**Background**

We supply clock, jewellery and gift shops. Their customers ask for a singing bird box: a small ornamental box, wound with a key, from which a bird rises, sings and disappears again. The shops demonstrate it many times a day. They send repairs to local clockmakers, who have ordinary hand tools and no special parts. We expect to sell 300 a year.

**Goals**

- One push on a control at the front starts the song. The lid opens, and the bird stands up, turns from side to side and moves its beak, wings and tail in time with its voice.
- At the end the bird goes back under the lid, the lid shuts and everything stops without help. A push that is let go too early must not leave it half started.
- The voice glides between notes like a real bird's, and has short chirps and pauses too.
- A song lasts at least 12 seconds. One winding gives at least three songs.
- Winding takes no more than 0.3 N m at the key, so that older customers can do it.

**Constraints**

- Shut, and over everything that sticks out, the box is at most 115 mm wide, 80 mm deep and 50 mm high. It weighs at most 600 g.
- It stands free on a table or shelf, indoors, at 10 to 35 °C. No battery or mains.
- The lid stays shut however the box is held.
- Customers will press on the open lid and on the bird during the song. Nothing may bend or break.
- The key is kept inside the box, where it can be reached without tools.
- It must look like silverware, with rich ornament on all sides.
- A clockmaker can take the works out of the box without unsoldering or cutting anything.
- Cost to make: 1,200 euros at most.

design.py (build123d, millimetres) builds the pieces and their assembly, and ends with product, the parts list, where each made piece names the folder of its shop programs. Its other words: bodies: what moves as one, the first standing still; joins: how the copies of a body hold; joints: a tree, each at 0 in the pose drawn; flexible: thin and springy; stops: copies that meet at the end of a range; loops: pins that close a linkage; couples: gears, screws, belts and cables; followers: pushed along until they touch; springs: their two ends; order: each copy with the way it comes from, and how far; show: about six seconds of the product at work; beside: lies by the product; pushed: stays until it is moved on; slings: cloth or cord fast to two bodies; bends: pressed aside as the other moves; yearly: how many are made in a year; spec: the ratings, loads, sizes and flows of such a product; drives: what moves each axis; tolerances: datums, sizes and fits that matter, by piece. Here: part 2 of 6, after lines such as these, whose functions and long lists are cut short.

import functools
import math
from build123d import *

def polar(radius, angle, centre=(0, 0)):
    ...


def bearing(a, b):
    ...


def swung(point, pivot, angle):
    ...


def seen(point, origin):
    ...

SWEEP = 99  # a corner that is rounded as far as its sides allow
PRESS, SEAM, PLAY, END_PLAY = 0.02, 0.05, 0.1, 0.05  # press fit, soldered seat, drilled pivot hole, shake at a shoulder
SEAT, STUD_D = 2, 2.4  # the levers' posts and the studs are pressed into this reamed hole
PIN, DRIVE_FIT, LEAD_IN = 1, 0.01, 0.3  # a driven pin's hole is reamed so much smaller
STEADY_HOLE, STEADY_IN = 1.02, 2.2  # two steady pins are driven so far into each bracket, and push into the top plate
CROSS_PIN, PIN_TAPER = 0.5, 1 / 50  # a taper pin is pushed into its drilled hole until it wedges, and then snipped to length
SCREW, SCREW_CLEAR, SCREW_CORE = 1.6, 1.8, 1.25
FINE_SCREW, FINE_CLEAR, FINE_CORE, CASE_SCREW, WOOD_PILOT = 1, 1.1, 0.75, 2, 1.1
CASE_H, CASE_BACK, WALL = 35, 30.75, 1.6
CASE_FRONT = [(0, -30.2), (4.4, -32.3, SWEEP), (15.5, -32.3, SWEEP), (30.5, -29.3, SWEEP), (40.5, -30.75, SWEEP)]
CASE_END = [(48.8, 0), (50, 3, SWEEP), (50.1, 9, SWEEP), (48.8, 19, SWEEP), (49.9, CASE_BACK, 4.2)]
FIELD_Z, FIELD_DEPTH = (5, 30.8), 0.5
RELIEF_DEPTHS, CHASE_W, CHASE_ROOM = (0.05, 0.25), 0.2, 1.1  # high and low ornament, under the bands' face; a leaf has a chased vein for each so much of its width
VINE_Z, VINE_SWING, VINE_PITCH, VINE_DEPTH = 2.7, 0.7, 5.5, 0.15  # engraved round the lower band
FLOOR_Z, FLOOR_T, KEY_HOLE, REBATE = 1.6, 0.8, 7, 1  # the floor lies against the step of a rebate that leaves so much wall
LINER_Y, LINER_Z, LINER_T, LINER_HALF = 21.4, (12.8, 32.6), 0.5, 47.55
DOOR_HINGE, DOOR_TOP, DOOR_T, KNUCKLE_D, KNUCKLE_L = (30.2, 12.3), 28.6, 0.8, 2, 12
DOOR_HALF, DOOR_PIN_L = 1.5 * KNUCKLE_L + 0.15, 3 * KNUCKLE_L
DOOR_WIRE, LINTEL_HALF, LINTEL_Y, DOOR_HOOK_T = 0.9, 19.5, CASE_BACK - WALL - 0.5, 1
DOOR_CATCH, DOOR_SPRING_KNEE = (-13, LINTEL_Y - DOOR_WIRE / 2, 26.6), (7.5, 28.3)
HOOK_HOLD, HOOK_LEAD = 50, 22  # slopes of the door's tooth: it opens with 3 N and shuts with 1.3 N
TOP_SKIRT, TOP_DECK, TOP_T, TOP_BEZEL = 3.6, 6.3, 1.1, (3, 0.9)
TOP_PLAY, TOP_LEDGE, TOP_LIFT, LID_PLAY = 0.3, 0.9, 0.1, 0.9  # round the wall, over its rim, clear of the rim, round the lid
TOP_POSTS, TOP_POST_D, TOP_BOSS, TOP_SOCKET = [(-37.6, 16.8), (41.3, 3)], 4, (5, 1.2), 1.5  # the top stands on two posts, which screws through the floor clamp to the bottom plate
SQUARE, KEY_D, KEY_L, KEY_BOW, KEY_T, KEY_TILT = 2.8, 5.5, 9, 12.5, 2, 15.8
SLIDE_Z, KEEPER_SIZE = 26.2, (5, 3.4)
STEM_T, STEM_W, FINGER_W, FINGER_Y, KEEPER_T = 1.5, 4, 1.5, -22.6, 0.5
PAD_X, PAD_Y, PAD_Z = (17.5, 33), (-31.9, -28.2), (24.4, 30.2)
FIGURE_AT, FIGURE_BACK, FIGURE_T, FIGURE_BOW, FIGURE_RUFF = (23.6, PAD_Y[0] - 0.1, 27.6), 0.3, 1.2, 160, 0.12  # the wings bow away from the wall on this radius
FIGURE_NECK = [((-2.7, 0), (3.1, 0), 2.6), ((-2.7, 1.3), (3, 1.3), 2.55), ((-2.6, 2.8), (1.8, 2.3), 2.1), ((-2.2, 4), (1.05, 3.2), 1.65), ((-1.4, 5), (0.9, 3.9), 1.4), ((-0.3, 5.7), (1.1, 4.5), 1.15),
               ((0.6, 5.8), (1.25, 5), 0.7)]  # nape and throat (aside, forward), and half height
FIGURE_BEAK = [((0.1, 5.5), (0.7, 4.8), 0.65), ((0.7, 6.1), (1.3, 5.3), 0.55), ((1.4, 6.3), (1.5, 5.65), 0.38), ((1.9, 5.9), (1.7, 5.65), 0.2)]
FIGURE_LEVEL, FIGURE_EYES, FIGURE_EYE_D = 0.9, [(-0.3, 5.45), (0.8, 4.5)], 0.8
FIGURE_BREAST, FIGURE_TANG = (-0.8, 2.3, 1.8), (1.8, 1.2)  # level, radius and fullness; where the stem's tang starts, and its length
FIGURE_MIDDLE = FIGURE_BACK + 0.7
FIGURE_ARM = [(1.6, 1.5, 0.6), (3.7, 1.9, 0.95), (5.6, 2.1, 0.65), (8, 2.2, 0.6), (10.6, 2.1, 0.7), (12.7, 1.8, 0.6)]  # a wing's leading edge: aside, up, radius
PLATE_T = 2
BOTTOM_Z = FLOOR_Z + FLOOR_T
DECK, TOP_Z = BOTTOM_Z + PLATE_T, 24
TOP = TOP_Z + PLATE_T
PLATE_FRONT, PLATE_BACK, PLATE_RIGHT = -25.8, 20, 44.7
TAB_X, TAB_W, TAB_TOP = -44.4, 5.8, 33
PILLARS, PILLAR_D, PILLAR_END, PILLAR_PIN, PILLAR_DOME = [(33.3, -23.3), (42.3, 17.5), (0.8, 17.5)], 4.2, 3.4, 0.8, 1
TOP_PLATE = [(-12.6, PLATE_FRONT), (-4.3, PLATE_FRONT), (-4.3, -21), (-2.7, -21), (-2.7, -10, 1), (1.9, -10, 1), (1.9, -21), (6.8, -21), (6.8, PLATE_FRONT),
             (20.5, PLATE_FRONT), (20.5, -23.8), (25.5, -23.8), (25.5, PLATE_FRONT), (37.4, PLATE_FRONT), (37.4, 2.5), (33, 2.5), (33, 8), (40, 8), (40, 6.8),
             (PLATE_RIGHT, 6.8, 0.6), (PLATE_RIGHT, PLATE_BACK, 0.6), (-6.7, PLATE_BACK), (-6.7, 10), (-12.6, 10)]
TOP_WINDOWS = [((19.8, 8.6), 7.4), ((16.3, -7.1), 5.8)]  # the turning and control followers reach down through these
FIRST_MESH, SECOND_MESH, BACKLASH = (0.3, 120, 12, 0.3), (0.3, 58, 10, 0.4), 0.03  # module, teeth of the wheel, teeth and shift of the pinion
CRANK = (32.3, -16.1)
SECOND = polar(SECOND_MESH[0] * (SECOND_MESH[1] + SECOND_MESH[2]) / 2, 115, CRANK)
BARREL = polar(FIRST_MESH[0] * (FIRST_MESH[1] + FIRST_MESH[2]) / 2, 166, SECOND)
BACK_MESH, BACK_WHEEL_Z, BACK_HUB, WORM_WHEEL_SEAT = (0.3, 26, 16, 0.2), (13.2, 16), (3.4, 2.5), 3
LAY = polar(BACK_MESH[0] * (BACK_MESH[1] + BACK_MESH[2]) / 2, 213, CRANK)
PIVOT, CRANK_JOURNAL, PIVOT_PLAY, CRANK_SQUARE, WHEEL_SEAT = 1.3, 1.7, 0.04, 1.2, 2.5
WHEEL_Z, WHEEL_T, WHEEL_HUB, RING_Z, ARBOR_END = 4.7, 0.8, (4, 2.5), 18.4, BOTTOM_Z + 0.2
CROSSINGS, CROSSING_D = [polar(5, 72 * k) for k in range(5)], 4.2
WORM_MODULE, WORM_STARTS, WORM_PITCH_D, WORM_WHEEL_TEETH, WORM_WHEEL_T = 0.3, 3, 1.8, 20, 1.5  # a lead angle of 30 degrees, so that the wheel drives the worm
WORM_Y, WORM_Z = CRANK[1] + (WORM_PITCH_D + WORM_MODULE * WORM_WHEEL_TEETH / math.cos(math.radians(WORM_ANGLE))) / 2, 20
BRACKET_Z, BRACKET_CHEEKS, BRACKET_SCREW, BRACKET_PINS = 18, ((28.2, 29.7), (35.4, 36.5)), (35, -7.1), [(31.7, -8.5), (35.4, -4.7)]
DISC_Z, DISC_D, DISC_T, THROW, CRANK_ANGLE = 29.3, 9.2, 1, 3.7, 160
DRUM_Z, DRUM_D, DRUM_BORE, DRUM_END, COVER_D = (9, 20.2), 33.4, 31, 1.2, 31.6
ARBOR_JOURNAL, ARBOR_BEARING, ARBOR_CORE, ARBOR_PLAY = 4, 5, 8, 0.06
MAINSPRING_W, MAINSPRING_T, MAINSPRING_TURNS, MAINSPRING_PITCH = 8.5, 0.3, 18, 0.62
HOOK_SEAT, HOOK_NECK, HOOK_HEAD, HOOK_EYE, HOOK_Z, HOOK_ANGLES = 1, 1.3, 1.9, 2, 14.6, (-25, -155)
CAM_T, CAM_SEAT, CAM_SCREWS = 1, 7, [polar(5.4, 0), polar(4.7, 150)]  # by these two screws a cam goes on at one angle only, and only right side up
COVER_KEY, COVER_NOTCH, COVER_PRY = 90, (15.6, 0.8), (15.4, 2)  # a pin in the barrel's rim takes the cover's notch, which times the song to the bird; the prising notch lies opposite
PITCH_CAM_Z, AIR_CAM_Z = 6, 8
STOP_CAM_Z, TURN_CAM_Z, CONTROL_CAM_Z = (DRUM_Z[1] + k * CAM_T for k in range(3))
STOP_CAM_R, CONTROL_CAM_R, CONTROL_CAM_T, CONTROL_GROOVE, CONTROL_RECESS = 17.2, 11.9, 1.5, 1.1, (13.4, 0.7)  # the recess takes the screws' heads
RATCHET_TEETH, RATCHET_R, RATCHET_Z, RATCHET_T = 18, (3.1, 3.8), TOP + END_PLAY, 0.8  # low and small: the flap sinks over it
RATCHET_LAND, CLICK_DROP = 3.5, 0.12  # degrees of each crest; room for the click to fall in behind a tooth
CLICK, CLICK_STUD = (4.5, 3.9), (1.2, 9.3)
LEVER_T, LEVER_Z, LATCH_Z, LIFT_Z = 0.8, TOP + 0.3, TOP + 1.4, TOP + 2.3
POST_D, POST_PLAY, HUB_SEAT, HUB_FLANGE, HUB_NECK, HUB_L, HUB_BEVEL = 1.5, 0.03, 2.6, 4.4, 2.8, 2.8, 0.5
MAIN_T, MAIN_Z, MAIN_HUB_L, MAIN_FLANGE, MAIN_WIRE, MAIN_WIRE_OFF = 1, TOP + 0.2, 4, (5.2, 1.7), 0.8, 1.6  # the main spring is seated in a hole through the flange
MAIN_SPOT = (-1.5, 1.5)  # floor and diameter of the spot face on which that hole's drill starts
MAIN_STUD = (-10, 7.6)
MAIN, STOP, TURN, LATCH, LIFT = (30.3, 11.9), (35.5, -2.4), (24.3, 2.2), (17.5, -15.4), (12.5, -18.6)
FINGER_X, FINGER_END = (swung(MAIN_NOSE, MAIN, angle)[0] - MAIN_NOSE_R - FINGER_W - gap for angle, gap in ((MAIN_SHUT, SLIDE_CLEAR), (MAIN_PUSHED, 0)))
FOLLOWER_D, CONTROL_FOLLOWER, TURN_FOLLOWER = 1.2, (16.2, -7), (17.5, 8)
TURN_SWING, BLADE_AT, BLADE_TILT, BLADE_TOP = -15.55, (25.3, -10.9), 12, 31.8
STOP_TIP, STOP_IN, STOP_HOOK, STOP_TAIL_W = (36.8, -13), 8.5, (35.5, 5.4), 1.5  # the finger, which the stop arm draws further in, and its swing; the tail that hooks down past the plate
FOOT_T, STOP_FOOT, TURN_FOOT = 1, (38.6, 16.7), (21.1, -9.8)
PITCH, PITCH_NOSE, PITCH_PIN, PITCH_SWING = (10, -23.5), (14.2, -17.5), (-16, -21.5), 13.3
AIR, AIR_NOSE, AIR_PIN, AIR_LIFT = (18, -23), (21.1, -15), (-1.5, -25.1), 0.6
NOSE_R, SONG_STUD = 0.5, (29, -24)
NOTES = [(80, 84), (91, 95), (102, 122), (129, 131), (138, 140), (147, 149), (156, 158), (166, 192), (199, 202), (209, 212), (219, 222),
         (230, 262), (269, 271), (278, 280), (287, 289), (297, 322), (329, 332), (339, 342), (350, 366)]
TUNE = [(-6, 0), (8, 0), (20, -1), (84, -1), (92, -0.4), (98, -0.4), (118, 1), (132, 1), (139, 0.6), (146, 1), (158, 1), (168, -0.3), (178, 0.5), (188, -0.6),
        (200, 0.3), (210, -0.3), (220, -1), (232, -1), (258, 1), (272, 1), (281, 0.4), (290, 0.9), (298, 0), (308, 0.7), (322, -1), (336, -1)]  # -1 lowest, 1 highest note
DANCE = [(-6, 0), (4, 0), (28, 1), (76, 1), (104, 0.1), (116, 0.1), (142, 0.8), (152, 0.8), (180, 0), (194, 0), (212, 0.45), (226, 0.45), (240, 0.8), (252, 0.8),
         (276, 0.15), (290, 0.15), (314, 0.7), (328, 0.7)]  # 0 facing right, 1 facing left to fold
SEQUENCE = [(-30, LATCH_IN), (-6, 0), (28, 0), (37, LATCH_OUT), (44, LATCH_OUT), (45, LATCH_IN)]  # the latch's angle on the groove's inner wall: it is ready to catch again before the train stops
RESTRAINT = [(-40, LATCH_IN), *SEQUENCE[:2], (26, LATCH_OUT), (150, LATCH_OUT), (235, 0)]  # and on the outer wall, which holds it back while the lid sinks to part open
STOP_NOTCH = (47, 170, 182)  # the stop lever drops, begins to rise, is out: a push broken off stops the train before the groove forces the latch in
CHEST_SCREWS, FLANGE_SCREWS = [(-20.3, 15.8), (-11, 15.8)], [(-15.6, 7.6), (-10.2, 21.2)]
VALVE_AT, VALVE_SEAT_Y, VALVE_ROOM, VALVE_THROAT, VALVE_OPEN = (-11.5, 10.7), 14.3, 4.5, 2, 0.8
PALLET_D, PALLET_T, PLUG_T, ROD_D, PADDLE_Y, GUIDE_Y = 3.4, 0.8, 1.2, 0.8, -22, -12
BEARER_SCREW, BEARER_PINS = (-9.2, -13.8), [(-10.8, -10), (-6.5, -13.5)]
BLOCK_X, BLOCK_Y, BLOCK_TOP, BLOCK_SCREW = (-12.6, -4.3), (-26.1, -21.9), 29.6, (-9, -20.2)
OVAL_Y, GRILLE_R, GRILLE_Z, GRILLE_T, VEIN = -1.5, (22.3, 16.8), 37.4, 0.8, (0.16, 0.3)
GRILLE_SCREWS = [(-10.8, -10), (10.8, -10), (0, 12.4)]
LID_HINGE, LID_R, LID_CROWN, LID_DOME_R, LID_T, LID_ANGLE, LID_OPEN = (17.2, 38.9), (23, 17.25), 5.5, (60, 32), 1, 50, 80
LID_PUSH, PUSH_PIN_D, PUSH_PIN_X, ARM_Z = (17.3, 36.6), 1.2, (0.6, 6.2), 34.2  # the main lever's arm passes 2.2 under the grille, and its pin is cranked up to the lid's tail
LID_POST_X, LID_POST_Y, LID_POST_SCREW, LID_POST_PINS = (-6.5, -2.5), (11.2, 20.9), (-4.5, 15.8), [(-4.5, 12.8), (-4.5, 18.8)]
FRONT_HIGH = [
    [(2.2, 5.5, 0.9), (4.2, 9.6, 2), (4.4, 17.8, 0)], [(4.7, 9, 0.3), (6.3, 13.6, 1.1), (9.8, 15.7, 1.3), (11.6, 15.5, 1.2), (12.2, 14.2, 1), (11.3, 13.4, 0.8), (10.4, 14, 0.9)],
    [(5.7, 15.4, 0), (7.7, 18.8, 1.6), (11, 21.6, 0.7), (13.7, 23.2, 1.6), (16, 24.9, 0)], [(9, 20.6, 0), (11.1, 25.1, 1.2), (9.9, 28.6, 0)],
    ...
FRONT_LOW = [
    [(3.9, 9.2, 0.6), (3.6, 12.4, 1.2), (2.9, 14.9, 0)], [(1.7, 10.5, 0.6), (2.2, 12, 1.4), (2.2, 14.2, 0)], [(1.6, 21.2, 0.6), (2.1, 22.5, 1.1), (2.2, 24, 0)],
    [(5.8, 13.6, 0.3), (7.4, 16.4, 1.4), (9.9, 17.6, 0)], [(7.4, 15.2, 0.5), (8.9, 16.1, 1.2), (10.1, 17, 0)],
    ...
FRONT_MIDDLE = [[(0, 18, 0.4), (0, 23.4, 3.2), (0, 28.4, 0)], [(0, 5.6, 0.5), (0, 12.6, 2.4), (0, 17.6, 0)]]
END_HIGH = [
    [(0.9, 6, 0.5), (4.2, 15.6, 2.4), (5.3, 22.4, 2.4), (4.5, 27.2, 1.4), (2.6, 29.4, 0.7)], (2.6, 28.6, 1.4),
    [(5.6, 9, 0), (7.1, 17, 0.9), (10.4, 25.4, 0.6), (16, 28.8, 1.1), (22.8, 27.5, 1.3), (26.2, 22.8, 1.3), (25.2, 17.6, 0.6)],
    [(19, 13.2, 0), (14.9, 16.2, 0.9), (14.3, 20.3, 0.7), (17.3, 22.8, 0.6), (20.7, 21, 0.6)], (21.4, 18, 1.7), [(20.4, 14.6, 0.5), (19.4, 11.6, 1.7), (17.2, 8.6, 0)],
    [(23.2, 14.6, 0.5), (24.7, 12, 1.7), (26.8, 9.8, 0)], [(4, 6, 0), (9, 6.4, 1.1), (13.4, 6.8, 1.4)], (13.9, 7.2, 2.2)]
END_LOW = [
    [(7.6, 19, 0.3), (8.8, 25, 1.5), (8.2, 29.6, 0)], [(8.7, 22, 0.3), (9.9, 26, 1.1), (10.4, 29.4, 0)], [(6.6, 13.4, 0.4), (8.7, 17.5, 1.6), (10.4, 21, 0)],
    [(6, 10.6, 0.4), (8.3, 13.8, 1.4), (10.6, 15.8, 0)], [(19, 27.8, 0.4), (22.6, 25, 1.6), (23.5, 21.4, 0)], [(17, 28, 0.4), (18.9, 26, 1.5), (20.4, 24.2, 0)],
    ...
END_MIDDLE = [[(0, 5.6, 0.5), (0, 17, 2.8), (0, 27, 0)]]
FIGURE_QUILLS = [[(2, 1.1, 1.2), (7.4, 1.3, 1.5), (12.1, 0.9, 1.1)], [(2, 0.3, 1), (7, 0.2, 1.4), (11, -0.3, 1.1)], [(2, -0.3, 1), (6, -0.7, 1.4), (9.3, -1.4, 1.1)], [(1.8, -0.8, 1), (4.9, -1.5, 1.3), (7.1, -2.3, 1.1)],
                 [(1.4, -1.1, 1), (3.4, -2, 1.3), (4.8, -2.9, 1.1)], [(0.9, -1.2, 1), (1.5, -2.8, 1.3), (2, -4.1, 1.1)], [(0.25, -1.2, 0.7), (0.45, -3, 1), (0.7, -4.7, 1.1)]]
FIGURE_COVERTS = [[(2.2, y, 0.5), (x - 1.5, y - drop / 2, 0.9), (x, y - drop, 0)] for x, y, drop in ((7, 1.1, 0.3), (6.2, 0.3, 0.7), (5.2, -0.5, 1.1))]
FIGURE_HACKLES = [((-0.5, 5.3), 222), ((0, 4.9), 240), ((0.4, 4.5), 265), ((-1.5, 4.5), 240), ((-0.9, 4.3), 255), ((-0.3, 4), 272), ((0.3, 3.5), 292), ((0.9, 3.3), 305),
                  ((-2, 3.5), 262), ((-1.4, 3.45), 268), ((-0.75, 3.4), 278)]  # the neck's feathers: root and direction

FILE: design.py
# Shapes that many pieces share

def rounded(points, radii, closed):
    """Lines through the points, with a tangent arc at each corner that has a radius."""
    count, ways = len(points), [(b - a).normalized() for a, b in zip(points, points[1:] + points[:1])]
    turns = [math.radians(ways[k - 1].get_angle(ways[k])) if radii[k] and (closed or 0 < k < count - 1) else 0 for k in range(count)]
    wanted = [r * math.tan(turn / 2) for r, turn in zip(radii, turns)]
    edges, ends = [], []
    for k, point in enumerate(points):
        sides = [((points[j] - point).length, wanted[j]) for j in (k - 1, (k + 1) % count)]
        reach = min(wanted[k], *(max(length / 2, length - other) for length, other in sides))
        ends.append((point - ways[k - 1] * reach, point + ways[k] * reach))
    for k in range(count):
        (a, b), following = ends[k], ends[(k + 1) % count][0]
        if (b - a).length > 1e-4:
            edges.append(Edge.make_tangent_arc(a, ways[k - 1], b))
        if (following - b).length > 1e-4 and (closed or k < count - 1):
            edges.append(Edge.make_line(b, following))
    return Wire(edges)


def upward(face):
    return face if face.normal_at().Z > 0 else -face


def outline(points, origin=(0, 0)):
    """A face from corners (x, y) and rounded corners (x, y, radius), seen from origin."""
    return upward(Face(rounded([Vector(p[0] - origin[0], p[1] - origin[1]) for p in points], [p[2] if len(p) > 2 else 0 for p in points], True)))


def disc(centre, d, origin=(0, 0)):
    return Face(Wire.make_circle(d / 2, Plane((centre[0] - origin[0], centre[1] - origin[1], 0))))


def smooth(points):
    return [(x, y, SWEEP) for x, y in points]


def mirrored(points):
    """A whole outline from its right half."""
    return points + [(-p[0], *p[1:]) for p in reversed(points) if p[0]]


def band(points, t, radius):
    """The section of a folded sheet: points lie on its middle, radius is inside the bends."""
    left, right = [], []
    for k, point in enumerate(points):
        before = bearing(points[k - 1], point) if k else bearing(point, points[1])
        turn = (bearing(point, points[k + 1]) - before + 180) % 360 - 180 if k < len(points) - 1 else 0
        reach = t / 2 / math.cos(math.radians(turn / 2))
        left.append((*polar(reach, before + turn / 2 + 90, point), (radius + t * (turn < 0)) * bool(turn)))
        right.append((*polar(reach, before + turn / 2 - 90, point), (radius + t * (turn > 0)) * bool(turn)))
    return outline(left + right[::-1])


def arc(a, middle, b):
    straight = abs((Vector(middle) - Vector(a)).cross(Vector(b) - Vector(a)).Z) < 1e-3
    return Edge.make_line(a, b) if straight else Edge.make_three_point_arc(a, middle, b)


def scroll(row, width=None):
    """A leaf or scroll from a row of (x, y, width), whose ends are round or, with no width, pointed; a single (x, y, width) is a berry."""
    if isinstance(row, tuple):
        return disc(row, row[2])
    middle = [arc(*(p[:2] for p in row[k:k + 3])) for k in range(0, len(row) - 2, 2)]
    ways = []
    for k in range(len(row)):
        tangents = [middle[k // 2].tangent_at(0.5)] if k % 2 else [edge.tangent_at(end) for edge, end in zip(middle[max(k // 2 - 1, 0):k // 2 + 1], (1, 0) if k else (0,))]
        ways.append(bearing((0, 0), tuple(sum(tangents, Vector()))))
    left, right = ([polar((width or p[2]) / 2, way + side, p) for p, way in zip(row, ways)] for side in (90, -90))
    rim = left + [polar((width or row[-1][2]) / 2, ways[-1], row[-1])] + right[::-1] + [polar((width or row[0][2]) / 2, ways[0] + 180, row[0]), left[0]]
    return upward(Face(Wire([arc(*rim[k:k + 3]) for k in range(0, len(rim) - 2, 2) if rim[k] != rim[k + 2]])))


def flipped(rows):
    return [(-row[0], *row[1:]) if isinstance(row, tuple) else [(-x, y, w) for x, y, w in row] for row in rows]


def leaf_veins(row):
    """Pointed lines along each broad stretch of a leaf, as many as it has room for."""
    lines = []
    for a, b, c in (row[k:k + 3] for k in range(0, len(row) - 2, 2) if isinstance(row, list)):
        middle, count = arc(a[:2], b[:2], c[:2]), int(b[2] / CHASE_ROOM + 0.01)
        stations = [(0.15, 0.4 * a[2] + 0.45 * b[2], 0), (0.5, b[2], CHASE_W), (0.85, 0.4 * c[2] + 0.45 * b[2], 0)]
        for k in range(count if middle.length > 2.5 else 0):
            lines.append([(*tuple(middle @ part + (middle % part).cross(Z) * width * ((k + 1) / (count + 1) - 0.5))[:2], line) for part, width, line in stations])
    return lines


def ornament(half, middle=(), chased=False):
    """The faces of a symmetric ornament."""
    rows = [*half, *flipped(half), *middle]
    leaves = Sketch() + [scroll(row) for row in rows]
    return (leaves - [scroll(line) for row in rows for line in leaf_veins(row)] if chased else leaves).faces()


def prisms(faces, plane, length):
    return [Solid.extrude(plane * face, plane.z_dir * length) for face in faces]


def stepped(start, rows, bore=0, chamfer=0.1, dome=0):
    """The half section of a turned piece from its rows (diameter, z at which it ends); dome is a radius in place of the last chamfer."""
    points, z = [], start
    for d, end in rows:
        points += [(d / 2, z), (d / 2, end)]
        z = end
    (first, _), (last, _) = points[0], points[-1]
    end = [(last, z, dome)] if dome else [(last, z - chamfer), (last - chamfer, z)]
    return outline([(bore / 2, start), (first - chamfer, start), (first, start + chamfer), *points[1:-1], *end, (bore / 2, z)])


def turned(start, rows, bore=0, chamfer=0.1, dome=0):
    with BuildPart() as part:
        with BuildSketch(Plane.XZ):
            add(stepped(start, rows, bore, chamfer, dome))
        revolve(axis=Axis.Z)
    return part.part


def drilled(at, along, d, depth):
    return Solid.make_cylinder(d / 2, depth, Plane(at, z_dir=along))


def lead_in(at, along, d):
    return Solid.make_cone(d / 2 + LEAD_IN, d / 2 - LEAD_IN, 2 * LEAD_IN, Plane(at, z_dir=along))


def tapped(at, along, d, core, depth):
    """A blind tapped hole, with its core hole three pitches deeper."""
    return drilled(at, along, d, depth).fuse(drilled(at, along, core, depth + 3 * (d - core)))


def steady_holes(points, z, along, origin=(0, 0)):
    return [drilled((x - origin[0], y - origin[1], z), along, PIN - DRIVE_FIT, STEADY_IN + 0.3) for x, y in points]


def block(xs, ys, zs):
    return Solid.make_box(xs[1] - xs[0], ys[1] - ys[0], zs[1] - zs[0], Plane((xs[0], ys[0], zs[0])))


def wire(d, points):
    """Bent wire through (x, y, z) and corners (x, y, z, radius), from its first point."""
    path = rounded([Vector(p[:3]) - Vector(points[0][:3]) for p in points], [p[3] if len(p) > 3 else 0 for p in points], False)
    with BuildPart() as part:
        with BuildSketch(Plane((0, 0, 0), z_dir=Vector(points[1][:3]) - Vector(points[0][:3]))):
            Circle(d / 2)
        sweep(path=path)
    return part.part


def gear(module, teeth, shift=0.0, helix=0.0):
    """Involute teeth of 20 degrees, one of them on the x axis."""
    slant = math.cos(math.radians(helix))
    pressure, pitch = math.atan(math.tan(math.radians(20)) / slant), module * teeth / 2 / slant
    base, tip, root = pitch * math.cos(pressure), pitch + module * (1 + shift), pitch - module * (1.25 - shift)

    def half(r):
        roll = math.acos(min(base / r, 1))
        return math.degrees((math.pi / 2 + 2 * shift * math.tan(math.radians(20))) / teeth - BACKLASH / 2 / pitch + math.tan(pressure) - pressure - math.tan(roll) + roll)

    radii, edges = [root, (root + tip) / 2, tip], []
    for k in range(teeth):
        at = 360 * k / teeth
        up, down = [polar(r, at - half(r)) for r in radii], [polar(r, at + half(r)) for r in radii[::-1]]
        edges += [arc(*up), Edge.make_line(up[-1], down[0]), arc(*down), Edge.make_line(down[-1], polar(root, at + 360 / teeth - half(root)))]
    return upward(Face(Wire(edges)))


def tip_d(module, teeth, shift=0.0):
    return module * (teeth + 2 + 2 * shift)


def meshed(centre, angle, teeth, other, other_teeth):
    """The angle at which the other gear's teeth fall into this one's gaps."""
    line = bearing(centre, other)
    return line + 180 + (180 + (line - angle) * teeth) / other_teeth


def square(size, d):
    """What is cut from a round end of diameter d to leave a square."""
    return disc((0, 0), d + 1) - Face.make_rect(size, size)


X, Y, Z = Vector(1, 0, 0), Vector(0, 1, 0), Vector(0, 0, 1)


def grazing(start, centre, distance, beyond):
    """Where a wire from start ends when it passes centre at that distance (+: centre lies on its left)."""
    span = math.dist(start, centre)
    return polar(math.sqrt(span ** 2 - distance ** 2) + beyond, bearing(start, centre) - math.degrees(math.asin(distance / span)), start)


# Case

@functools.cache
def case_plan(inset=0.0):
    face = outline(mirrored(CASE_FRONT + [(p[0], -p[1], *p[2:]) for p in reversed(CASE_END)] + CASE_END[1:]))
    return upward(Face(face.outer_wire().offset_2d(-inset))) if inset else face


def case_band(outer, inner, z0, z1):
    return Solid.extrude(Pos(0, 0, z0) * (case_plan(outer) - case_plan(inner)).face(), Z * (z1 - z0))


def on_walls(front, end, skin):
    """What the faces of the long and the short sides take out of a skin round the case."""
    sides = prisms(front, Plane.XZ.offset(27), 7) + prisms(front, Plane.XZ.offset(-34), 7) + prisms(end, Plane.YZ.offset(47), 5) + prisms(end, Plane.YZ.offset(-52), 5)
    return [solid for prism in sides for solid in skin.intersect(prism).solids()]


def wall_relief(level):
    """Acanthus scrolls, birds and flowers on all four sides: the high ones (0) or the low ones (1)."""
    front, end = ((FRONT_HIGH, FRONT_MIDDLE), (END_HIGH, END_MIDDLE)) if level == 0 else ((FRONT_LOW,), (END_LOW,))
    return on_walls(ornament(*front, chased=True), ornament(*end, chased=True), case_band(RELIEF_DEPTHS[level], FIELD_DEPTH + 0.2 * (level + 1), 1, CASE_H - 1))


def vine(waves):
    """A side's running vine, with a leaf in each wave."""
    stem = [(k * VINE_PITCH / 2 + 1.5, VINE_Z + VINE_SWING * (0, 1, 0, -1)[k % 4], 0.3) for k in range(2 * waves + 1)]
    return ornament([stem] + [[(x - 1.3, 2 * VINE_Z - z, 0.2), (x, 2.4 * VINE_Z - 1.4 * z, 0.5), (x + 1, 2 * VINE_Z - z, 0.7)] for x, z, _ in stem[1::2]])


@functools.cache
def wall_casting():
    high, low, sill = wall_relief(0), wall_relief(1), DOOR_HINGE[1] - KNUCKLE_D / 2
    engraving = on_walls(vine(8), vine(4), case_band(-1, VINE_DEPTH, 0.5, FIELD_Z[0] - 0.5))
    with BuildPart() as part:
        add(case_band(0, WALL, 0, CASE_H))
        chamfer([edge for face in part.faces().filter_by(Plane.XY) for edge in face.outer_wire().edges()], 0.3)
        add(case_band(-1, FIELD_DEPTH, *FIELD_Z), mode=Mode.SUBTRACT)
        add(block(PAD_X, PAD_Y, PAD_Z))  # flat bed of the slide
        add(block((-LINTEL_HALF, LINTEL_HALF), (LINTEL_Y, CASE_BACK - 1), (DOOR_TOP - 1, DOOR_TOP + 0.6)))  # the door shuts against this lintel
        add(engraving, mode=Mode.SUBTRACT)
        add(high)
        add(low)
        add(block((FINGER_X, FINGER_END + STEM_W), (PAD_Y[0] - 1, PAD_Y[1] + 1), (SLIDE_Z - PLAY, SLIDE_Z + STEM_T + PLAY)), mode=Mode.SUBTRACT)
        add(block((-DOOR_HALF, DOOR_HALF), (CASE_BACK - 4, CASE_BACK + 1), (sill, DOOR_TOP - 1)), mode=Mode.SUBTRACT)
        add(block((-DOOR_HALF, DOOR_HALF), (DOOR_HINGE[0] - DOOR_T / 2, CASE_BACK + 1), (DOOR_TOP - 2, DOOR_TOP)), mode=Mode.SUBTRACT)
    return part.part


def make_case_wall():
    with BuildPart() as part:
        add(wall_casting())
        extrude(case_plan(REBATE), BOTTOM_Z, dir=Z, mode=Mode.SUBTRACT)
    return part.part


def make_case_floor():
    with BuildPart() as part:
        with BuildSketch():
            add(case_plan(REBATE + PLAY))
            add(disc(BARREL, KEY_HOLE), mode=Mode.SUBTRACT)
            with Locations(*PILLARS, *TOP_POSTS):
                Circle((CASE_SCREW + 0.4) / 2, mode=Mode.SUBTRACT)
        extrude(amount=FLOOR_T)
    return part.part


def make_key_liner():
    back, front, low, high = CASE_BACK - WALL - SEAM, LINER_Y + LINER_T / 2, LINER_Z[0] + LINER_T / 2, LINER_Z[1] - LINER_T / 2
    with BuildPart() as part:
        with BuildSketch(Plane.YZ):
            add(band([(back, low), (front, low), (front, high), (back, high)], LINER_T, LINER_T))
        extrude(amount=LINER_HALF, both=True)
        extrude(case_plan(WALL + SEAM), CASE_H, dir=Z, mode=Mode.INTERSECT)
    return part.part


DOOR_H = DOOR_TOP - DOOR_HINGE[1] - KNUCKLE_D / 2 - 0.2
DOOR_LINES = [[(1, 3, 1), (4, 9, 1), (10, 11, 1), (14.5, 8.5, 1), (14, 4.5, 1), (11, 4, 1), (10.5, 7, 1)], [(2, 2, 1), (8, 2.6, 1), (16, 1.6, 1)], [(1, 6, 1), (1.6, 9, 1), (3.4, 11.6, 1)]]


def veins(rows, z):
    return prisms([scroll(row, VEIN[0]) for row in rows], Plane.XY.offset(z - VEIN[1]), 1)


def make_key_door():
    with BuildPart() as part:
        with BuildSketch():
            Rectangle(2 * DOOR_HALF - 0.4, DOOR_H, align=(Align.CENTER, Align.MIN))
            with Locations((-KNUCKLE_L - 1, 0), (KNUCKLE_L + 1, 0)):
                Rectangle(KNUCKLE_L + 2, 0.5, mode=Mode.SUBTRACT)  # clear of the fixed knuckles
            with Locations((0, DOOR_H)):
                Ellipse(3, 0.7, mode=Mode.SUBTRACT)  # nail nick
        extrude(amount=DOOR_T)
        add(veins(DOOR_LINES + flipped(DOOR_LINES), DOOR_T), mode=Mode.SUBTRACT)
    return part.part


def make_door_knuckle():
    return turned(0, [(KNUCKLE_D, KNUCKLE_L)], PIN + SEAM)


def make_door_pin():
    return turned(0, [(PIN, DOOR_PIN_L)])


def make_door_hook():
    """The door's spring lies on the back of its tooth, and pulls the door shut."""
    y, touch = DOOR_HINGE[0] - DOOR_T / 2 - DOOR_CATCH[1], polar(DOOR_WIRE / 2, 270 - HOOK_HOLD)
    root, crest = polar(1, -HOOK_HOLD, touch), polar(-0.5, -HOOK_HOLD, touch)
    tip = polar(3.3, 180 + HOOK_LEAD, crest)
    return flat([(y, -3.4), (y, root[1]), root, (*crest, 0.3), (*tip, 0.2), (tip[0], tip[1] - 0.8, 0.3)], DOOR_HOOK_T)


@functools.cache
def make_case_top():
    roof, (width, height) = TOP_DECK + TOP_T, TOP_BEZEL
    opening = [r + LID_PLAY for r in LID_R]
    left, right, back = LID_POST_X[0] - LID_PLAY, PUSH_PIN_X[1] + 2, LID_HINGE[0] + 4.6
    scrolls = [Plane((side * 53, 0, roof - 0.5), x_dir=(0, side, 0), z_dir=Z) for side in (1, -1)]
    with BuildPart() as part:
        extrude(case_plan(-TOP_PLAY - TOP_T), roof, dir=Z)
        chamfer(part.edges().group_by(Axis.Z)[-1], 0.6)
        extrude(case_plan(-TOP_PLAY), TOP_SKIRT, dir=Z, mode=Mode.SUBTRACT)
        extrude(case_plan(TOP_LEDGE), TOP_DECK, dir=Z, mode=Mode.SUBTRACT)
        fillet(part.edges().filter_by_position(Axis.Z, TOP_DECK - PLAY, TOP_DECK + PLAY), 0.5)
        for plane in scrolls:
            add(prisms(ornament(END_HIGH, END_MIDDLE), plane, 1))
        add([drilled((*at, TOP_DECK), -Z, *TOP_BOSS) for at in TOP_POSTS])
        add([drilled((*at, TOP_DECK - TOP_BOSS[1]), Z, SEAT, TOP_SOCKET) for at in TOP_POSTS], mode=Mode.SUBTRACT)
        with BuildSketch(Plane.XY.offset(TOP_DECK)):
            add(Pos(0, OVAL_Y) * oval(*(r + width for r in opening)))
        extrude(amount=TOP_T + height)
        with BuildSketch():
            add(Pos(0, OVAL_Y) * oval(*opening))
            add(outline([(left, 10), (right, 10), (right, back, 0.8), (left, back, 0.8)]))  # for the hinge and the lid's tail
        extrude(amount=roof + height, mode=Mode.SUBTRACT)
    return part.part


TOP_LEVEL = CASE_H + TOP_LIFT - TOP_SKIRT  # of its lower edge, when it is on the case
TOP_POST_FOOT, TOP_THREAD = DECK - TOP_LEVEL, 6  # the posts stand on the bottom plate, so that the screws load neither roof nor solder
TOP_POST_ROWS = [(TOP_POST_D, TOP_DECK - TOP_BOSS[1]), (SEAT - SEAM, TOP_DECK - TOP_BOSS[1] + TOP_SOCKET - 0.2)]


def make_top_post():
    with BuildPart() as part:
        add(turned(TOP_POST_FOOT, TOP_POST_ROWS, chamfer=0.2))
        add(tapped((0, 0, TOP_POST_FOOT), Z, CASE_SCREW, 1.6, TOP_THREAD), mode=Mode.SUBTRACT)
    return part.part


KEY_ROWS = [(KEY_D, KEY_L)]


def make_key_pipe():
    with BuildPart() as part:
        add(turned(0, KEY_ROWS, chamfer=0.3))
        with BuildSketch():
            Rectangle(SQUARE + PLAY, SQUARE + PLAY)
        extrude(amount=KEY_L, mode=Mode.SUBTRACT)
    return part.part


def make_key_bow():
    half, tang = KEY_BOW / 2, (SQUARE + PLAY - SEAM) / 2
    with BuildPart() as part:
        with BuildSketch():
            add(outline(mirrored([(tang, -5), (tang, 0), (KEY_D / 2, 0), (half, 3, 2), (half, 9.5, 3.5)])))
            with Locations((0, 5.5)):
                SlotOverall(KEY_BOW - 5, 4, mode=Mode.SUBTRACT)
        extrude(amount=KEY_T / 2, both=True)
    return part.part


def lofted(rows):
    """A body through ellipses that stand on the xz plane; each row gives two opposite points (x, z) and the half width."""
    ends = [(Vector(a[0], 0, a[1]), Vector(b[0], 0, b[1]), half) for a, b, half in rows]
    return Solid.make_loft([Wire.make_ellipse((b - a).length / 2, half, Plane((a + b) / 2, x_dir=b - a, z_dir=Y.cross(b - a))) for a, b, half in ends])


def bowed(forward):
    """All that lies in front of a face which is bowed like the wings."""
    return drilled((0, -20, FIGURE_BOW), Y, 2 * (FIGURE_BOW - forward), 40)


def wing_layer(faces, back, front):
    skin = bowed(back) - bowed(front)
    return [solid for prism in prisms(faces, Plane.XY, 4) for solid in skin.intersect(prism).solids()]


def figure_socket(room):
    x, y = FINGER_X - FIGURE_AT[0], SLIDE_Z - FIGURE_AT[2]
    return block((x + FIGURE_TANG[0] - room, x + STEM_W + room), (y - room, y + STEM_T + room), (0, FIGURE_TANG[1] + room))


def make_slide_figure():
    """An eagle with spread wings, which turns its head the way the slide goes; z points away from the wall."""
    front, level = FIGURE_BACK + FIGURE_T, Pos(0, FIGURE_LEVEL)
    ruff = level * lofted([((a[0] - FIGURE_RUFF, a[1]), (b[0] + FIGURE_RUFF, b[1]), half + FIGURE_RUFF) for a, b, half in FIGURE_NECK])
    hackles = [scroll([(*at, 0), (*polar(0.6, angle, at), 0.45), (*polar(1.2, angle, at), 0)]) for at, angle in FIGURE_HACKLES]
    arms = [Solid.make_loft([Wire.make_circle(r, Plane((side * x, y, FIGURE_MIDDLE + x * x / 2 / FIGURE_BOW), z_dir=X)) for x, y, r in FIGURE_ARM]) for side in (1, -1)]
    with BuildPart() as part:
        add(level * lofted(FIGURE_NECK))
        add([solid for prism in prisms(hackles, Plane.XZ.offset(-5), 10) for solid in ruff.intersect(prism).solids()])
        add(level * lofted(FIGURE_BEAK))
        with Locations(*((x, FIGURE_LEVEL, z) for x, z in FIGURE_EYES)):
            Sphere(FIGURE_EYE_D / 2, rotation=(90, 0, 0))
        with BuildSketch(Plane.YZ):
            with Locations((0, FIGURE_MIDDLE)):
                Ellipse(*FIGURE_BREAST[1:])
            Rectangle(5, 5, align=Align.MIN, mode=Mode.INTERSECT)
        add(Pos(0, FIGURE_BREAST[0]) * revolve(axis=Axis.Z, mode=Mode.PRIVATE))
        add(wing_layer([outline(mirrored([(12.1, 1.8), *(quill[-1][:2] for quill in FIGURE_QUILLS)]))], FIGURE_BACK + 0.1, front - 0.05))
        add(wing_layer(ornament(FIGURE_QUILLS[0::2], chased=True), FIGURE_BACK, front + 0.25))
        add(wing_layer(ornament(FIGURE_QUILLS[1::2], chased=True), FIGURE_BACK + SEAM, front + 0.1))
        add(wing_layer(ornament(FIGURE_COVERTS), FIGURE_BACK + 0.2, front + 0.45))
        add(arms)
        add(figure_socket(SEAM), mode=Mode.SUBTRACT)
    return part.part


KEEPER_PIN = (FINGER_W / 2, PAD_Y[1] + KEEPER_T + PLAY + CROSS_PIN / 2)


def make_slide_stem():
    back, root, (tang, length) = FIGURE_AT[1], PAD_Y[1] - PLAY, FIGURE_TANG
    with BuildPart() as part:
        with BuildSketch():
            add(outline([(tang, back - length), (STEM_W, back - length), (STEM_W, root), (FINGER_W, root), (FINGER_W, FINGER_Y, 0.5), (0, FINGER_Y, 0.5), (0, back), (tang, back)]))
            add(disc(KEEPER_PIN, CROSS_PIN), mode=Mode.SUBTRACT)
        extrude(amount=STEM_T)
    return part.part


def make_slide_keeper():
    with BuildPart() as part:
        with BuildSketch():
            RectangleRounded(*KEEPER_SIZE, 0.5)
            Rectangle(FINGER_W + PLAY, STEM_T + PLAY, mode=Mode.SUBTRACT)
        extrude(amount=KEEPER_T)
    return part.part

# Frame

BOTTOM_HOLES = [(BARREL, ARBOR_JOURNAL), (SECOND, PIVOT), (CRANK, PIVOT), (LAY, PIVOT), *((at, PILLAR_END) for at in PILLARS), *((at, CASE_SCREW + 0.5) for at in TOP_POSTS),
                *((at, SEAT) for at in (PITCH, AIR, SONG_STUD, (VALVE_AT[0], GUIDE_Y))), *((at, SCREW_CLEAR) for at in CHEST_SCREWS)]
TOP_HOLES = [(BARREL, ARBOR_JOURNAL), (SECOND, PIVOT), (CRANK, CRANK_JOURNAL), (LAY, PIVOT), *((at, PILLAR_END) for at in PILLARS),
             *((at, SEAT) for at in (MAIN, STOP, TURN, LATCH, LIFT, CLICK, CLICK_STUD, MAIN_STUD, GRILLE_SCREWS[1])),
             *((at, SCREW) for at in (STOP_FOOT, TURN_FOOT, BLOCK_SCREW, BRACKET_SCREW)), *((at, SCREW_CLEAR) for at in (BEARER_SCREW, LID_POST_SCREW)),
             *((at, STEADY_HOLE) for at in (*BRACKET_PINS, *BEARER_PINS, *LID_POST_PINS))]
RESERVOIR_WIRE, RESERVOIR_WIRE_Z, COUNTERSINK = 0.7, 22, 3.3


def make_bottom_plate():
    root, mid = TAB_X + PLATE_T, TAB_X - PLATE_T / 2
    edge = [(root, PLATE_FRONT), (PLATE_RIGHT, PLATE_FRONT, 1), (PLATE_RIGHT, PLATE_BACK, 1), (root, PLATE_BACK), (root, PLATE_BACK - TAB_W), (root + 2, PLATE_BACK - TAB_W, 1),
            (root + 2, PLATE_BACK - TAB_W - 2, 1), (TAB_X - 1.5, PLATE_BACK - TAB_W - 2, 1), (TAB_X - 1.5, PLATE_FRONT + TAB_W + 2, 1), (root + 2, PLATE_FRONT + TAB_W + 2, 1),
            (root + 2, PLATE_FRONT + TAB_W, 1), (root, PLATE_FRONT + TAB_W)]
    with BuildPart() as part:
        with BuildSketch():
            add(outline(edge))
            add([disc(at, d) for at, d in BOTTOM_HOLES], mode=Mode.SUBTRACT)
        extrude(amount=PLATE_T)
        with BuildSketch(Plane.XZ.offset(-PLATE_BACK), Plane.XZ.offset(-PLATE_FRONT - TAB_W)):
            add(band([(root, PLATE_T / 2), (mid, PLATE_T / 2), (mid, TAB_TOP - BOTTOM_Z)], PLATE_T, PLATE_T))
        extrude(amount=TAB_W)
        with Locations(Plane.XY.rotated((180, 0, 0))), Locations(*((x, -y) for x, y in CHEST_SCREWS)):
            CounterSinkHole(SCREW_CLEAR / 2, COUNTERSINK / 2, PLATE_T, 90)
        add(drilled((mid, PLATE_BACK - TAB_W, RESERVOIR_WIRE_Z - BOTTOM_Z), Y, RESERVOIR_WIRE, TAB_W), mode=Mode.SUBTRACT)
    return part.part


def make_top_plate():
    with BuildPart() as part:
        with BuildSketch():
            add(outline(TOP_PLATE))
            add([disc(at, d) for at, d in TOP_HOLES + TOP_WINDOWS], mode=Mode.SUBTRACT)
        extrude(amount=PLATE_T)
    return part.part


PILLAR_ROWS = [(PILLAR_END + PRESS, DECK), (PILLAR_D, TOP_Z), (PILLAR_END - 0.04, TOP + 1.9)]


def make_pillar():
    with BuildPart() as part:
        add(turned(BOTTOM_Z, PILLAR_ROWS, chamfer=0.4, dome=PILLAR_DOME))
        add(tapped((0, 0, BOTTOM_Z), Z, CASE_SCREW, 1.6, 4), mode=Mode.SUBTRACT)
        add(drilled((0, -3, TOP + PILLAR_PIN / 2), Y, PILLAR_PIN, 6), mode=Mode.SUBTRACT)
    return part.part


def post_rows(rise, length=HUB_L):
    return [(SEAT + PRESS, 0), (HUB_SEAT, rise), (POST_D - POST_PLAY, rise + length + 1.4)]


def post_pin(rise, length=HUB_L):
    return rise + length + PLAY + CROSS_PIN / 2


def post(rise, length=HUB_L):
    """A lever's post: it stands on z = 0 and carries at rise a hub of that length."""
    with BuildPart() as part:
        add(turned(-PLATE_T + PLAY, post_rows(rise, length), chamfer=0.2))
        add(drilled((-2, 0, post_pin(rise, length)), X, CROSS_PIN, 4), mode=Mode.SUBTRACT)
    return part.part


MAIN_RISE, LEVER_RISE, LATCH_RISE, PITCH_RISE, AIR_RISE = MAIN_Z - TOP, LEVER_Z - TOP, LATCH_Z - TOP, PITCH_CAM_Z + PLAY - DECK, AIR_CAM_Z + PLAY - DECK


def make_main_post():
    return post(MAIN_RISE, MAIN_HUB_L)


def make_lever_post():
    return post(LEVER_RISE)


def make_latch_post():
    return post(LATCH_RISE)


def make_pitch_post():
    return post(PITCH_RISE)


def make_air_post():
    return post(AIR_RISE)


HUB_ROWS = [(HUB_SEAT - SEAM, LEVER_T), (HUB_FLANGE, LEVER_T + 0.8), (HUB_NECK, HUB_L)]
MAIN_HUB_ROWS, MAIN_WIRE_RISE = [(HUB_SEAT - SEAM, MAIN_T), (MAIN_FLANGE[0], MAIN_T + MAIN_FLANGE[1]), (HUB_NECK, MAIN_HUB_L)], MAIN_T + 0.75


def bevelled_hub(rows):
    with BuildPart() as part:
        add(turned(0, rows, POST_D))
        chamfer(part.edges().filter_by(GeomType.CIRCLE).group_by(SortBy.RADIUS)[-1].sort_by(Axis.Z)[-1], HUB_BEVEL)
    return part.part


def make_lever_hub():
    return bevelled_hub(HUB_ROWS)


def make_main_hub():
    with BuildPart() as part:
        add(bevelled_hub(MAIN_HUB_ROWS))
        add(drilled((MAIN_SPOT[0], -MAIN_WIRE_OFF, MAIN_WIRE_RISE), -X, MAIN_SPOT[1], 2), mode=Mode.SUBTRACT)
        add(drilled((-MAIN_FLANGE[0] / 2, -MAIN_WIRE_OFF, MAIN_WIRE_RISE), X, MAIN_WIRE + SEAM, MAIN_FLANGE[0]), mode=Mode.SUBTRACT)
    return part.part


def stud_rows(height):
    return [(SEAT + PRESS, 0), (STUD_D, height)]


def stud(height, holes):
    """A stud with cross holes (diameter, height) along x."""
    with BuildPart() as part:
        add(turned(-PLATE_T + PLAY, stud_rows(height), chamfer=0.2))
        for d, z in holes:
            add(drilled((-2, 0, z), X, d, 4), mode=Mode.SUBTRACT)
    return part.part


WIRE, STOUT_WIRE, FINE_WIRE = 0.4, 0.5, 0.2
MAIN_STUD_H = 3.2
CLICK_STUD_H, CLICK_STUD_HOLES = 1.4, [(WIRE, RATCHET_Z + RATCHET_T / 2 - TOP)]
SONG_STUD_H, SONG_STUD_HOLES = 5.4, [(WIRE, PITCH_RISE + LEVER_T / 2), (WIRE, AIR_RISE + LEVER_T / 2)]
GUIDE_H, GUIDE_HOLES = VALVE_AT[1] - DECK + 1.4, [(ROD_D + PLAY, VALVE_AT[1] - DECK)]


def make_main_spring_stud():
    return stud(MAIN_STUD_H, [])


def make_click_spring_stud():
    return stud(CLICK_STUD_H, CLICK_STUD_HOLES)


def make_song_spring_stud():
    return stud(SONG_STUD_H, SONG_STUD_HOLES)


def make_valve_guide():
    return stud(GUIDE_H, GUIDE_HOLES)


GRILLE_POST_ROWS = [(SEAT + PRESS, 0), (3, GRILLE_Z - TOP)]


def make_grille_post():
    with BuildPart() as part:
        add(turned(-PLATE_T + PLAY, GRILLE_POST_ROWS, chamfer=0.2))
        add(tapped((0, 0, GRILLE_Z - TOP), -Z, FINE_SCREW, FINE_CORE, 2.2), mode=Mode.SUBTRACT)
    return part.part


# Barrel and train

CAM_SCREW_Z = CONTROL_CAM_Z + CONTROL_CAM_T - CONTROL_RECESS[1]
BARREL_BLANK = [(DRUM_D, RING_Z), (tip_d(FIRST_MESH[0], FIRST_MESH[1], -FIRST_MESH[3]), DRUM_Z[1]), (CAM_SEAT - 0.04, CAM_SCREW_Z)]
COVER_KEY_D, COVER_KEY_L, COVER_KEY_Z = 0.5, 1.5, DRUM_Z[0] + DRUM_END / 2
COVER_NOTCHES = [(polar(radius, angle), d) for (radius, d), angle in ((COVER_NOTCH, COVER_KEY), (COVER_PRY, COVER_KEY + 180))]


def gaps(face):
    return disc((0, 0), face.bounding_box().diagonal) - face


def make_barrel():
    hook = Vector(polar(1, HOOK_ANGLES[1]))
    with BuildPart() as part:
        add(turned(DRUM_Z[0], BARREL_BLANK, ARBOR_BEARING))
        add(drilled((0, 0, DRUM_Z[0]), Z, DRUM_BORE, DRUM_Z[1] - DRUM_Z[0] - DRUM_END), mode=Mode.SUBTRACT)
        add(drilled((0, 0, DRUM_Z[0]), Z, COVER_D, DRUM_END), mode=Mode.SUBTRACT)  # seat of the cover
        with BuildSketch(Plane.XY.offset(RING_Z)):
            add(gaps(gear(FIRST_MESH[0], FIRST_MESH[1], -FIRST_MESH[3])))
        extrude(amount=DRUM_Z[1] - RING_Z, mode=Mode.SUBTRACT)
        add([drilled((*at, DRUM_Z[1]), -Z, FINE_SCREW, DRUM_END) for at in CAM_SCREWS], mode=Mode.SUBTRACT)
        add(drilled(hook * (DRUM_BORE / 2 - 1) + Z * HOOK_Z, hook, HOOK_SEAT, 3), mode=Mode.SUBTRACT)
        add(drilled((*polar(DRUM_BORE / 2, COVER_KEY), COVER_KEY_Z), Vector(polar(1, COVER_KEY)), COVER_KEY_D - DRIVE_FIT, 2), mode=Mode.SUBTRACT)
    return part.part


COVER_ROWS = [(CAM_SEAT - 0.04, DRUM_Z[0]), (COVER_D + 3 * PRESS, DRUM_Z[0] + DRUM_END)]


def make_barrel_cover():
    with BuildPart() as part:
        add(turned(PITCH_CAM_Z, COVER_ROWS, ARBOR_BEARING, 0.2))
        add([drilled((*at, DRUM_Z[0]), Z, FINE_SCREW, DRUM_END) for at in CAM_SCREWS], mode=Mode.SUBTRACT)
        add([drilled((*at, DRUM_Z[0]), Z, d, DRUM_END) for at, d in COVER_NOTCHES], mode=Mode.SUBTRACT)
    return part.part


ARBOR_FOOT, ARBOR_TOP, ARBOR_CROSS_Z = 0.2, RATCHET_Z + RATCHET_T + 0.9, RATCHET_Z + RATCHET_T + CROSS_PIN / 2
ARBOR_ROWS = [(ARBOR_JOURNAL - ARBOR_PLAY, DECK + END_PLAY), (ARBOR_BEARING - ARBOR_PLAY, DRUM_Z[0] + DRUM_END + END_PLAY), (ARBOR_CORE, DRUM_Z[1] - DRUM_END - END_PLAY),
              (ARBOR_BEARING - ARBOR_PLAY, TOP_Z - END_PLAY), (ARBOR_JOURNAL - ARBOR_PLAY, ARBOR_TOP)]


def make_barrel_arbor():
    hook = Vector(polar(1, HOOK_ANGLES[0]))
    with BuildPart() as part:
        add(turned(ARBOR_FOOT, ARBOR_ROWS, chamfer=0.2))
        add(prisms([square(SQUARE, ARBOR_JOURNAL).face()], Plane.XY, BOTTOM_Z), mode=Mode.SUBTRACT)  # winding square
        add(prisms([square(SQUARE, ARBOR_JOURNAL).face()], Plane.XY.offset(RATCHET_Z), 3), mode=Mode.SUBTRACT)
        add(drilled(hook * ARBOR_CORE / 2 + Z * HOOK_Z, -hook, HOOK_SEAT, HOOK_HOLE), mode=Mode.SUBTRACT)
        add(drilled((-2, 0, ARBOR_CROSS_Z), X, CROSS_PIN, 4), mode=Mode.SUBTRACT)
    return part.part


HOOK_IN, HOOK_HOLE = 1.2, 1.8
HOOK_ROWS = [(HOOK_SEAT + PRESS, 0), (HOOK_NECK, MAINSPRING_T + 0.04), (HOOK_HEAD, MAINSPRING_T + 0.22)]


def make_spring_hook():
    return turned(-HOOK_IN, HOOK_ROWS, chamfer=0.05)


def make_mainspring():
    """Drawn with its turns evenly spread; it runs clockwise from the arbor's hook to the barrel's."""
    sides = []
    for start in (ARBOR_CORE / 2 + 0.01, ARBOR_CORE / 2 + 0.01 + MAINSPRING_T):
        halves = [(start + k * MAINSPRING_PITCH / 2, (k % 2 * MAINSPRING_PITCH / 2, 0), -180 * k) for k in range(2 * MAINSPRING_TURNS + 1)]
        sides.append([arc(*(polar(r, at - turn, centre) for turn in (0, 90, 180))) for r, centre, at in halves])
    ends = [Edge.make_line(sides[0][k] @ end, sides[1][k] @ end) for k, end in ((0, 0), (-1, 1))]
    with BuildPart() as part:
        extrude(Face(Wire(sides[0] + sides[1] + ends)), MAINSPRING_W / 2, dir=Z, both=True)
        for hook, radius, side in zip(HOOK_ANGLES, (ARBOR_CORE / 2 - 0.2, DRUM_BORE / 2 - 0.5), (-1, 1)):  # each eye is drawn under its hook's head
            angle = hook + side * math.degrees((HOOK_EYE - HOOK_NECK - SEAM) / 2 / (radius + 0.3))
            add(drilled(polar(radius, angle), Vector(polar(1, angle)), HOOK_EYE, 0.6), mode=Mode.SUBTRACT)
    return part.part


def spans(score):
    """The start, middle and end of each span of a score that runs once round the barrel."""
    return [(a, ((a[0] + b[0]) / 2, (a[1] + b[1]) / 2), b) for a, b in zip(score, score[1:] + [(score[0][0] + 360, score[0][1])])]


def cam_blank(face, t):
    with BuildPart() as part:
        with BuildSketch():
            add(face)
            Circle(CAM_SEAT / 2, mode=Mode.SUBTRACT)
            with Locations(*CAM_SCREWS):
                Circle(FINE_CLEAR / 2, mode=Mode.SUBTRACT)
        extrude(amount=t)
    return part.part


def cam(follower, score):
    """A cam from (barrel angle, radius): what stands under the follower when the barrel has turned so far."""
    heading = bearing(BARREL, follower)
    return cam_blank(upward(Face(Wire([arc(*(polar(r, heading - t) for t, r in span)) for span in spans(score)]))), CAM_T)


def reach(follower, pivot, angle, radius):
    """The cam radius that holds a lever at this angle."""
    return math.dist(swung(follower, pivot, angle), BARREL) - radius


def make_pitch_cam():
    return cam(PITCH_NOSE, [(t, reach(PITCH_NOSE, PITCH, -PITCH_SWING * note, NOSE_R)) for t, note in TUNE])


def make_air_cam():
    high = reach(AIR_NOSE, AIR, 0, NOSE_R)
    return cam(AIR_NOSE, [point for on, off in NOTES for point in ((on - 1.7, high - AIR_LIFT), (on, high), (off, high), (off + 1, high - AIR_LIFT))])


def make_turning_cam():
    return cam(TURN_FOLLOWER, [(t, reach(TURN_FOLLOWER, TURN, TURN_SWING * part, FOLLOWER_D / 2)) for t, part in DANCE])


STOP_WAY = bearing(BARREL, STOP_HOOK)
STOP_TOE = polar(LEVER_T / 2, STOP_WAY + 90, polar(STOP_CAM_R, STOP_WAY, BARREL))  # the corner of the blade that drops off last


def make_stop_cam():
    (drop, rise, out), floor = STOP_NOTCH, reach(STOP_TOE, STOP, STOP_IN, 0)
    return cam(STOP_TOE, [(drop, STOP_CAM_R), (drop, floor), (rise, floor), (out, STOP_CAM_R)])


def groove_wall(score, offset):
    """The face within a wall that stands so far outside the path of the latch's follower."""
    path = Wire([arc(*(swung(seen(swung(CONTROL_FOLLOWER, LATCH, angle), BARREL), (0, 0), -t) for t, angle in span)) for span in spans(score)])
    return upward(Face(upward(Face(path)).outer_wire().offset_2d(offset)))


def control_walls():
    return groove_wall(RESTRAINT, FOLLOWER_D / 2 + PLAY), groove_wall(SEQUENCE, -FOLLOWER_D / 2)


def make_control_cam():
    outer, inner = control_walls()
    with BuildPart() as part:
        add(cam_blank(disc((0, 0), 2 * CONTROL_CAM_R), CONTROL_CAM_T))
        with BuildSketch(Plane.XY.offset(CONTROL_CAM_T)):
            add(outer)
            add(inner, mode=Mode.SUBTRACT)
        extrude(amount=-CONTROL_GROOVE, mode=Mode.SUBTRACT)
        add(drilled((0, 0, CONTROL_CAM_T), -Z, *CONTROL_RECESS), mode=Mode.SUBTRACT)
    return part.part


def make_cam_spacer():
    with BuildPart() as part:
        with BuildSketch():
            Circle(9)
            Circle((CAM_SEAT + 0.2) / 2, mode=Mode.SUBTRACT)
            with Locations(*CAM_SCREWS):
                Circle(FINE_CLEAR / 2, mode=Mode.SUBTRACT)
        extrude(amount=AIR_CAM_Z - PITCH_CAM_Z - CAM_T)
    return part.part


def make_ratchet():
    step = 360 / RATCHET_TEETH
    with BuildPart() as part:
        with BuildSketch():
            add(outline([polar(r, k * step + lead) for k in range(RATCHET_TEETH) for r, lead in ((RATCHET_R[0], 0), (RATCHET_R[1], 0), (RATCHET_R[1], RATCHET_LAND))]))
            Rectangle(SQUARE + SEAM, SQUARE + SEAM, mode=Mode.SUBTRACT)
        extrude(amount=RATCHET_T)
    return part.part


CLICK_BACK, CLICK_SEAT = CLICK[0] - 0.6, 2.4


def make_click():
    root, crest = polar(RATCHET_R[0], 180, BARREL), polar(RATCHET_R[1], 180 + RATCHET_LAND - 360 / RATCHET_TEETH, BARREL)
    with BuildPart() as part:
        with BuildSketch():
            add(outline([(root[0] - CLICK_DROP / 2, root[1] + CLICK_DROP, 0.1), crest, (CLICK[0] + 0.7, 1), (CLICK[0] + 1.2, 3), (CLICK[0] - 1.2, 3), (CLICK_BACK, 1, 2), (CLICK_BACK, root[1] + CLICK_DROP, 0.3)], CLICK))
            Circle(1.9)
            Circle((CLICK_SEAT + PLAY) / 2, mode=Mode.SUBTRACT)
        extrude(amount=RATCHET_T)
    return part.part


CLICK_PIVOT_ROWS = [(SEAT + PRESS, 0), (CLICK_SEAT, RATCHET_Z + RATCHET_T + END_PLAY - TOP), (3.6, 1.7)]


def make_click_stud():
    return turned(-PLATE_T + PLAY, CLICK_PIVOT_ROWS, chamfer=0.2)


def pinion_arbor(rows, mesh, z0, z1):
    with BuildPart() as part:
        add(turned(ARBOR_END, rows))
        with BuildSketch(Plane.XY.offset(z0)):
            add(gaps(gear(mesh[0], mesh[2], mesh[3])))
        extrude(amount=z1 - z0, mode=Mode.SUBTRACT)
    return part.part


SECOND_PINION_Z, CRANK_PINION_Z = (RING_Z - 0.3, DRUM_Z[1] + 0.3), (DECK + END_PLAY, 6.2)
SECOND_ROWS = [(PIVOT - PIVOT_PLAY, DECK + END_PLAY), (WHEEL_SEAT + PRESS, WHEEL_Z + WHEEL_HUB[1]), (2.9, SECOND_PINION_Z[0]), (tip_d(FIRST_MESH[0], *FIRST_MESH[2:]), SECOND_PINION_Z[1]),
               (2.5, TOP_Z - END_PLAY), (PIVOT - PIVOT_PLAY, TOP - 0.1)]
LAY_PINION_Z, WORM_PINION_Z = (BACK_WHEEL_Z[0] - 0.2, BACK_WHEEL_Z[1]), (BACK_WHEEL_Z[0] + BACK_HUB[1] + END_PLAY, BACK_WHEEL_Z[1] + WHEEL_T + 0.4)
ARBOR_D, BACK_PINION_D = 2.4, tip_d(BACK_MESH[0], *BACK_MESH[2:])
CRANK_ROWS = [(PIVOT - PIVOT_PLAY, CRANK_PINION_Z[0]), (tip_d(SECOND_MESH[0], *SECOND_MESH[2:]), CRANK_PINION_Z[1]), (ARBOR_D, BACK_WHEEL_Z[0]), (SEAT + PRESS, BACK_WHEEL_Z[0] + BACK_HUB[1]),
              (SEAT - PIVOT_PLAY, TOP_Z - END_PLAY), (CRANK_JOURNAL - PIVOT_PLAY, DISC_Z + DISC_T + 0.2)]
LAY_ROWS = [(PIVOT - PIVOT_PLAY, DECK + END_PLAY), (ARBOR_D, LAY_PINION_Z[0]), (BACK_PINION_D, LAY_PINION_Z[1]), (SEAT + PRESS, BACK_WHEEL_Z[1] + BACK_HUB[1]), (SEAT - PIVOT_PLAY, TOP_Z - END_PLAY),
            (PIVOT - PIVOT_PLAY, TOP - 0.1)]
WORM_PINION_ROWS = [(BACK_PINION_D, WORM_PINION_Z[1]), (BACK_HUB[0], WORM_Z - WORM_WHEEL_T / 2), (WORM_WHEEL_SEAT + PRESS, WORM_Z + WORM_WHEEL_T / 2), (WORM_WHEEL_SEAT - LEAD_IN, TOP_Z - PLAY - END_PLAY)]


def make_second_pinion():
    return pinion_arbor(SECOND_ROWS, FIRST_MESH, *SECOND_PINION_Z)


def make_second_wheel():
    with BuildPart() as part:
        with BuildSketch():
            add(gear(SECOND_MESH[0], SECOND_MESH[1], -SECOND_MESH[3]))
            Circle(WHEEL_SEAT / 2, mode=Mode.SUBTRACT)
            with Locations(*CROSSINGS):
                Circle(CROSSING_D / 2, mode=Mode.SUBTRACT)
        extrude(amount=WHEEL_T)
        add(turned(0, [WHEEL_HUB], WHEEL_SEAT, 0.02))
        add(lead_in((0, 0, WHEEL_HUB[1]), -Z, WHEEL_SEAT), mode=Mode.SUBTRACT)
    return part.part


def make_crank_pinion():
    with BuildPart() as part:
        add(pinion_arbor(CRANK_ROWS, SECOND_MESH, *CRANK_PINION_Z))
        add(prisms([square(CRANK_SQUARE, CRANK_JOURNAL).face()], Plane.XY.offset(DISC_Z), 2), mode=Mode.SUBTRACT)
    return part.part


def make_back_wheel():
    with BuildPart() as part:
        with BuildSketch():
            add(gear(BACK_MESH[0], BACK_MESH[1], -BACK_MESH[3]))
            Circle(SEAT / 2, mode=Mode.SUBTRACT)
        extrude(amount=WHEEL_T)
        add(turned(0, [BACK_HUB], SEAT, 0.02))
        add(lead_in((0, 0, 0), Z, SEAT), mode=Mode.SUBTRACT)
    return part.part


def make_lay_pinion():
    return pinion_arbor(LAY_ROWS, BACK_MESH, *LAY_PINION_Z)
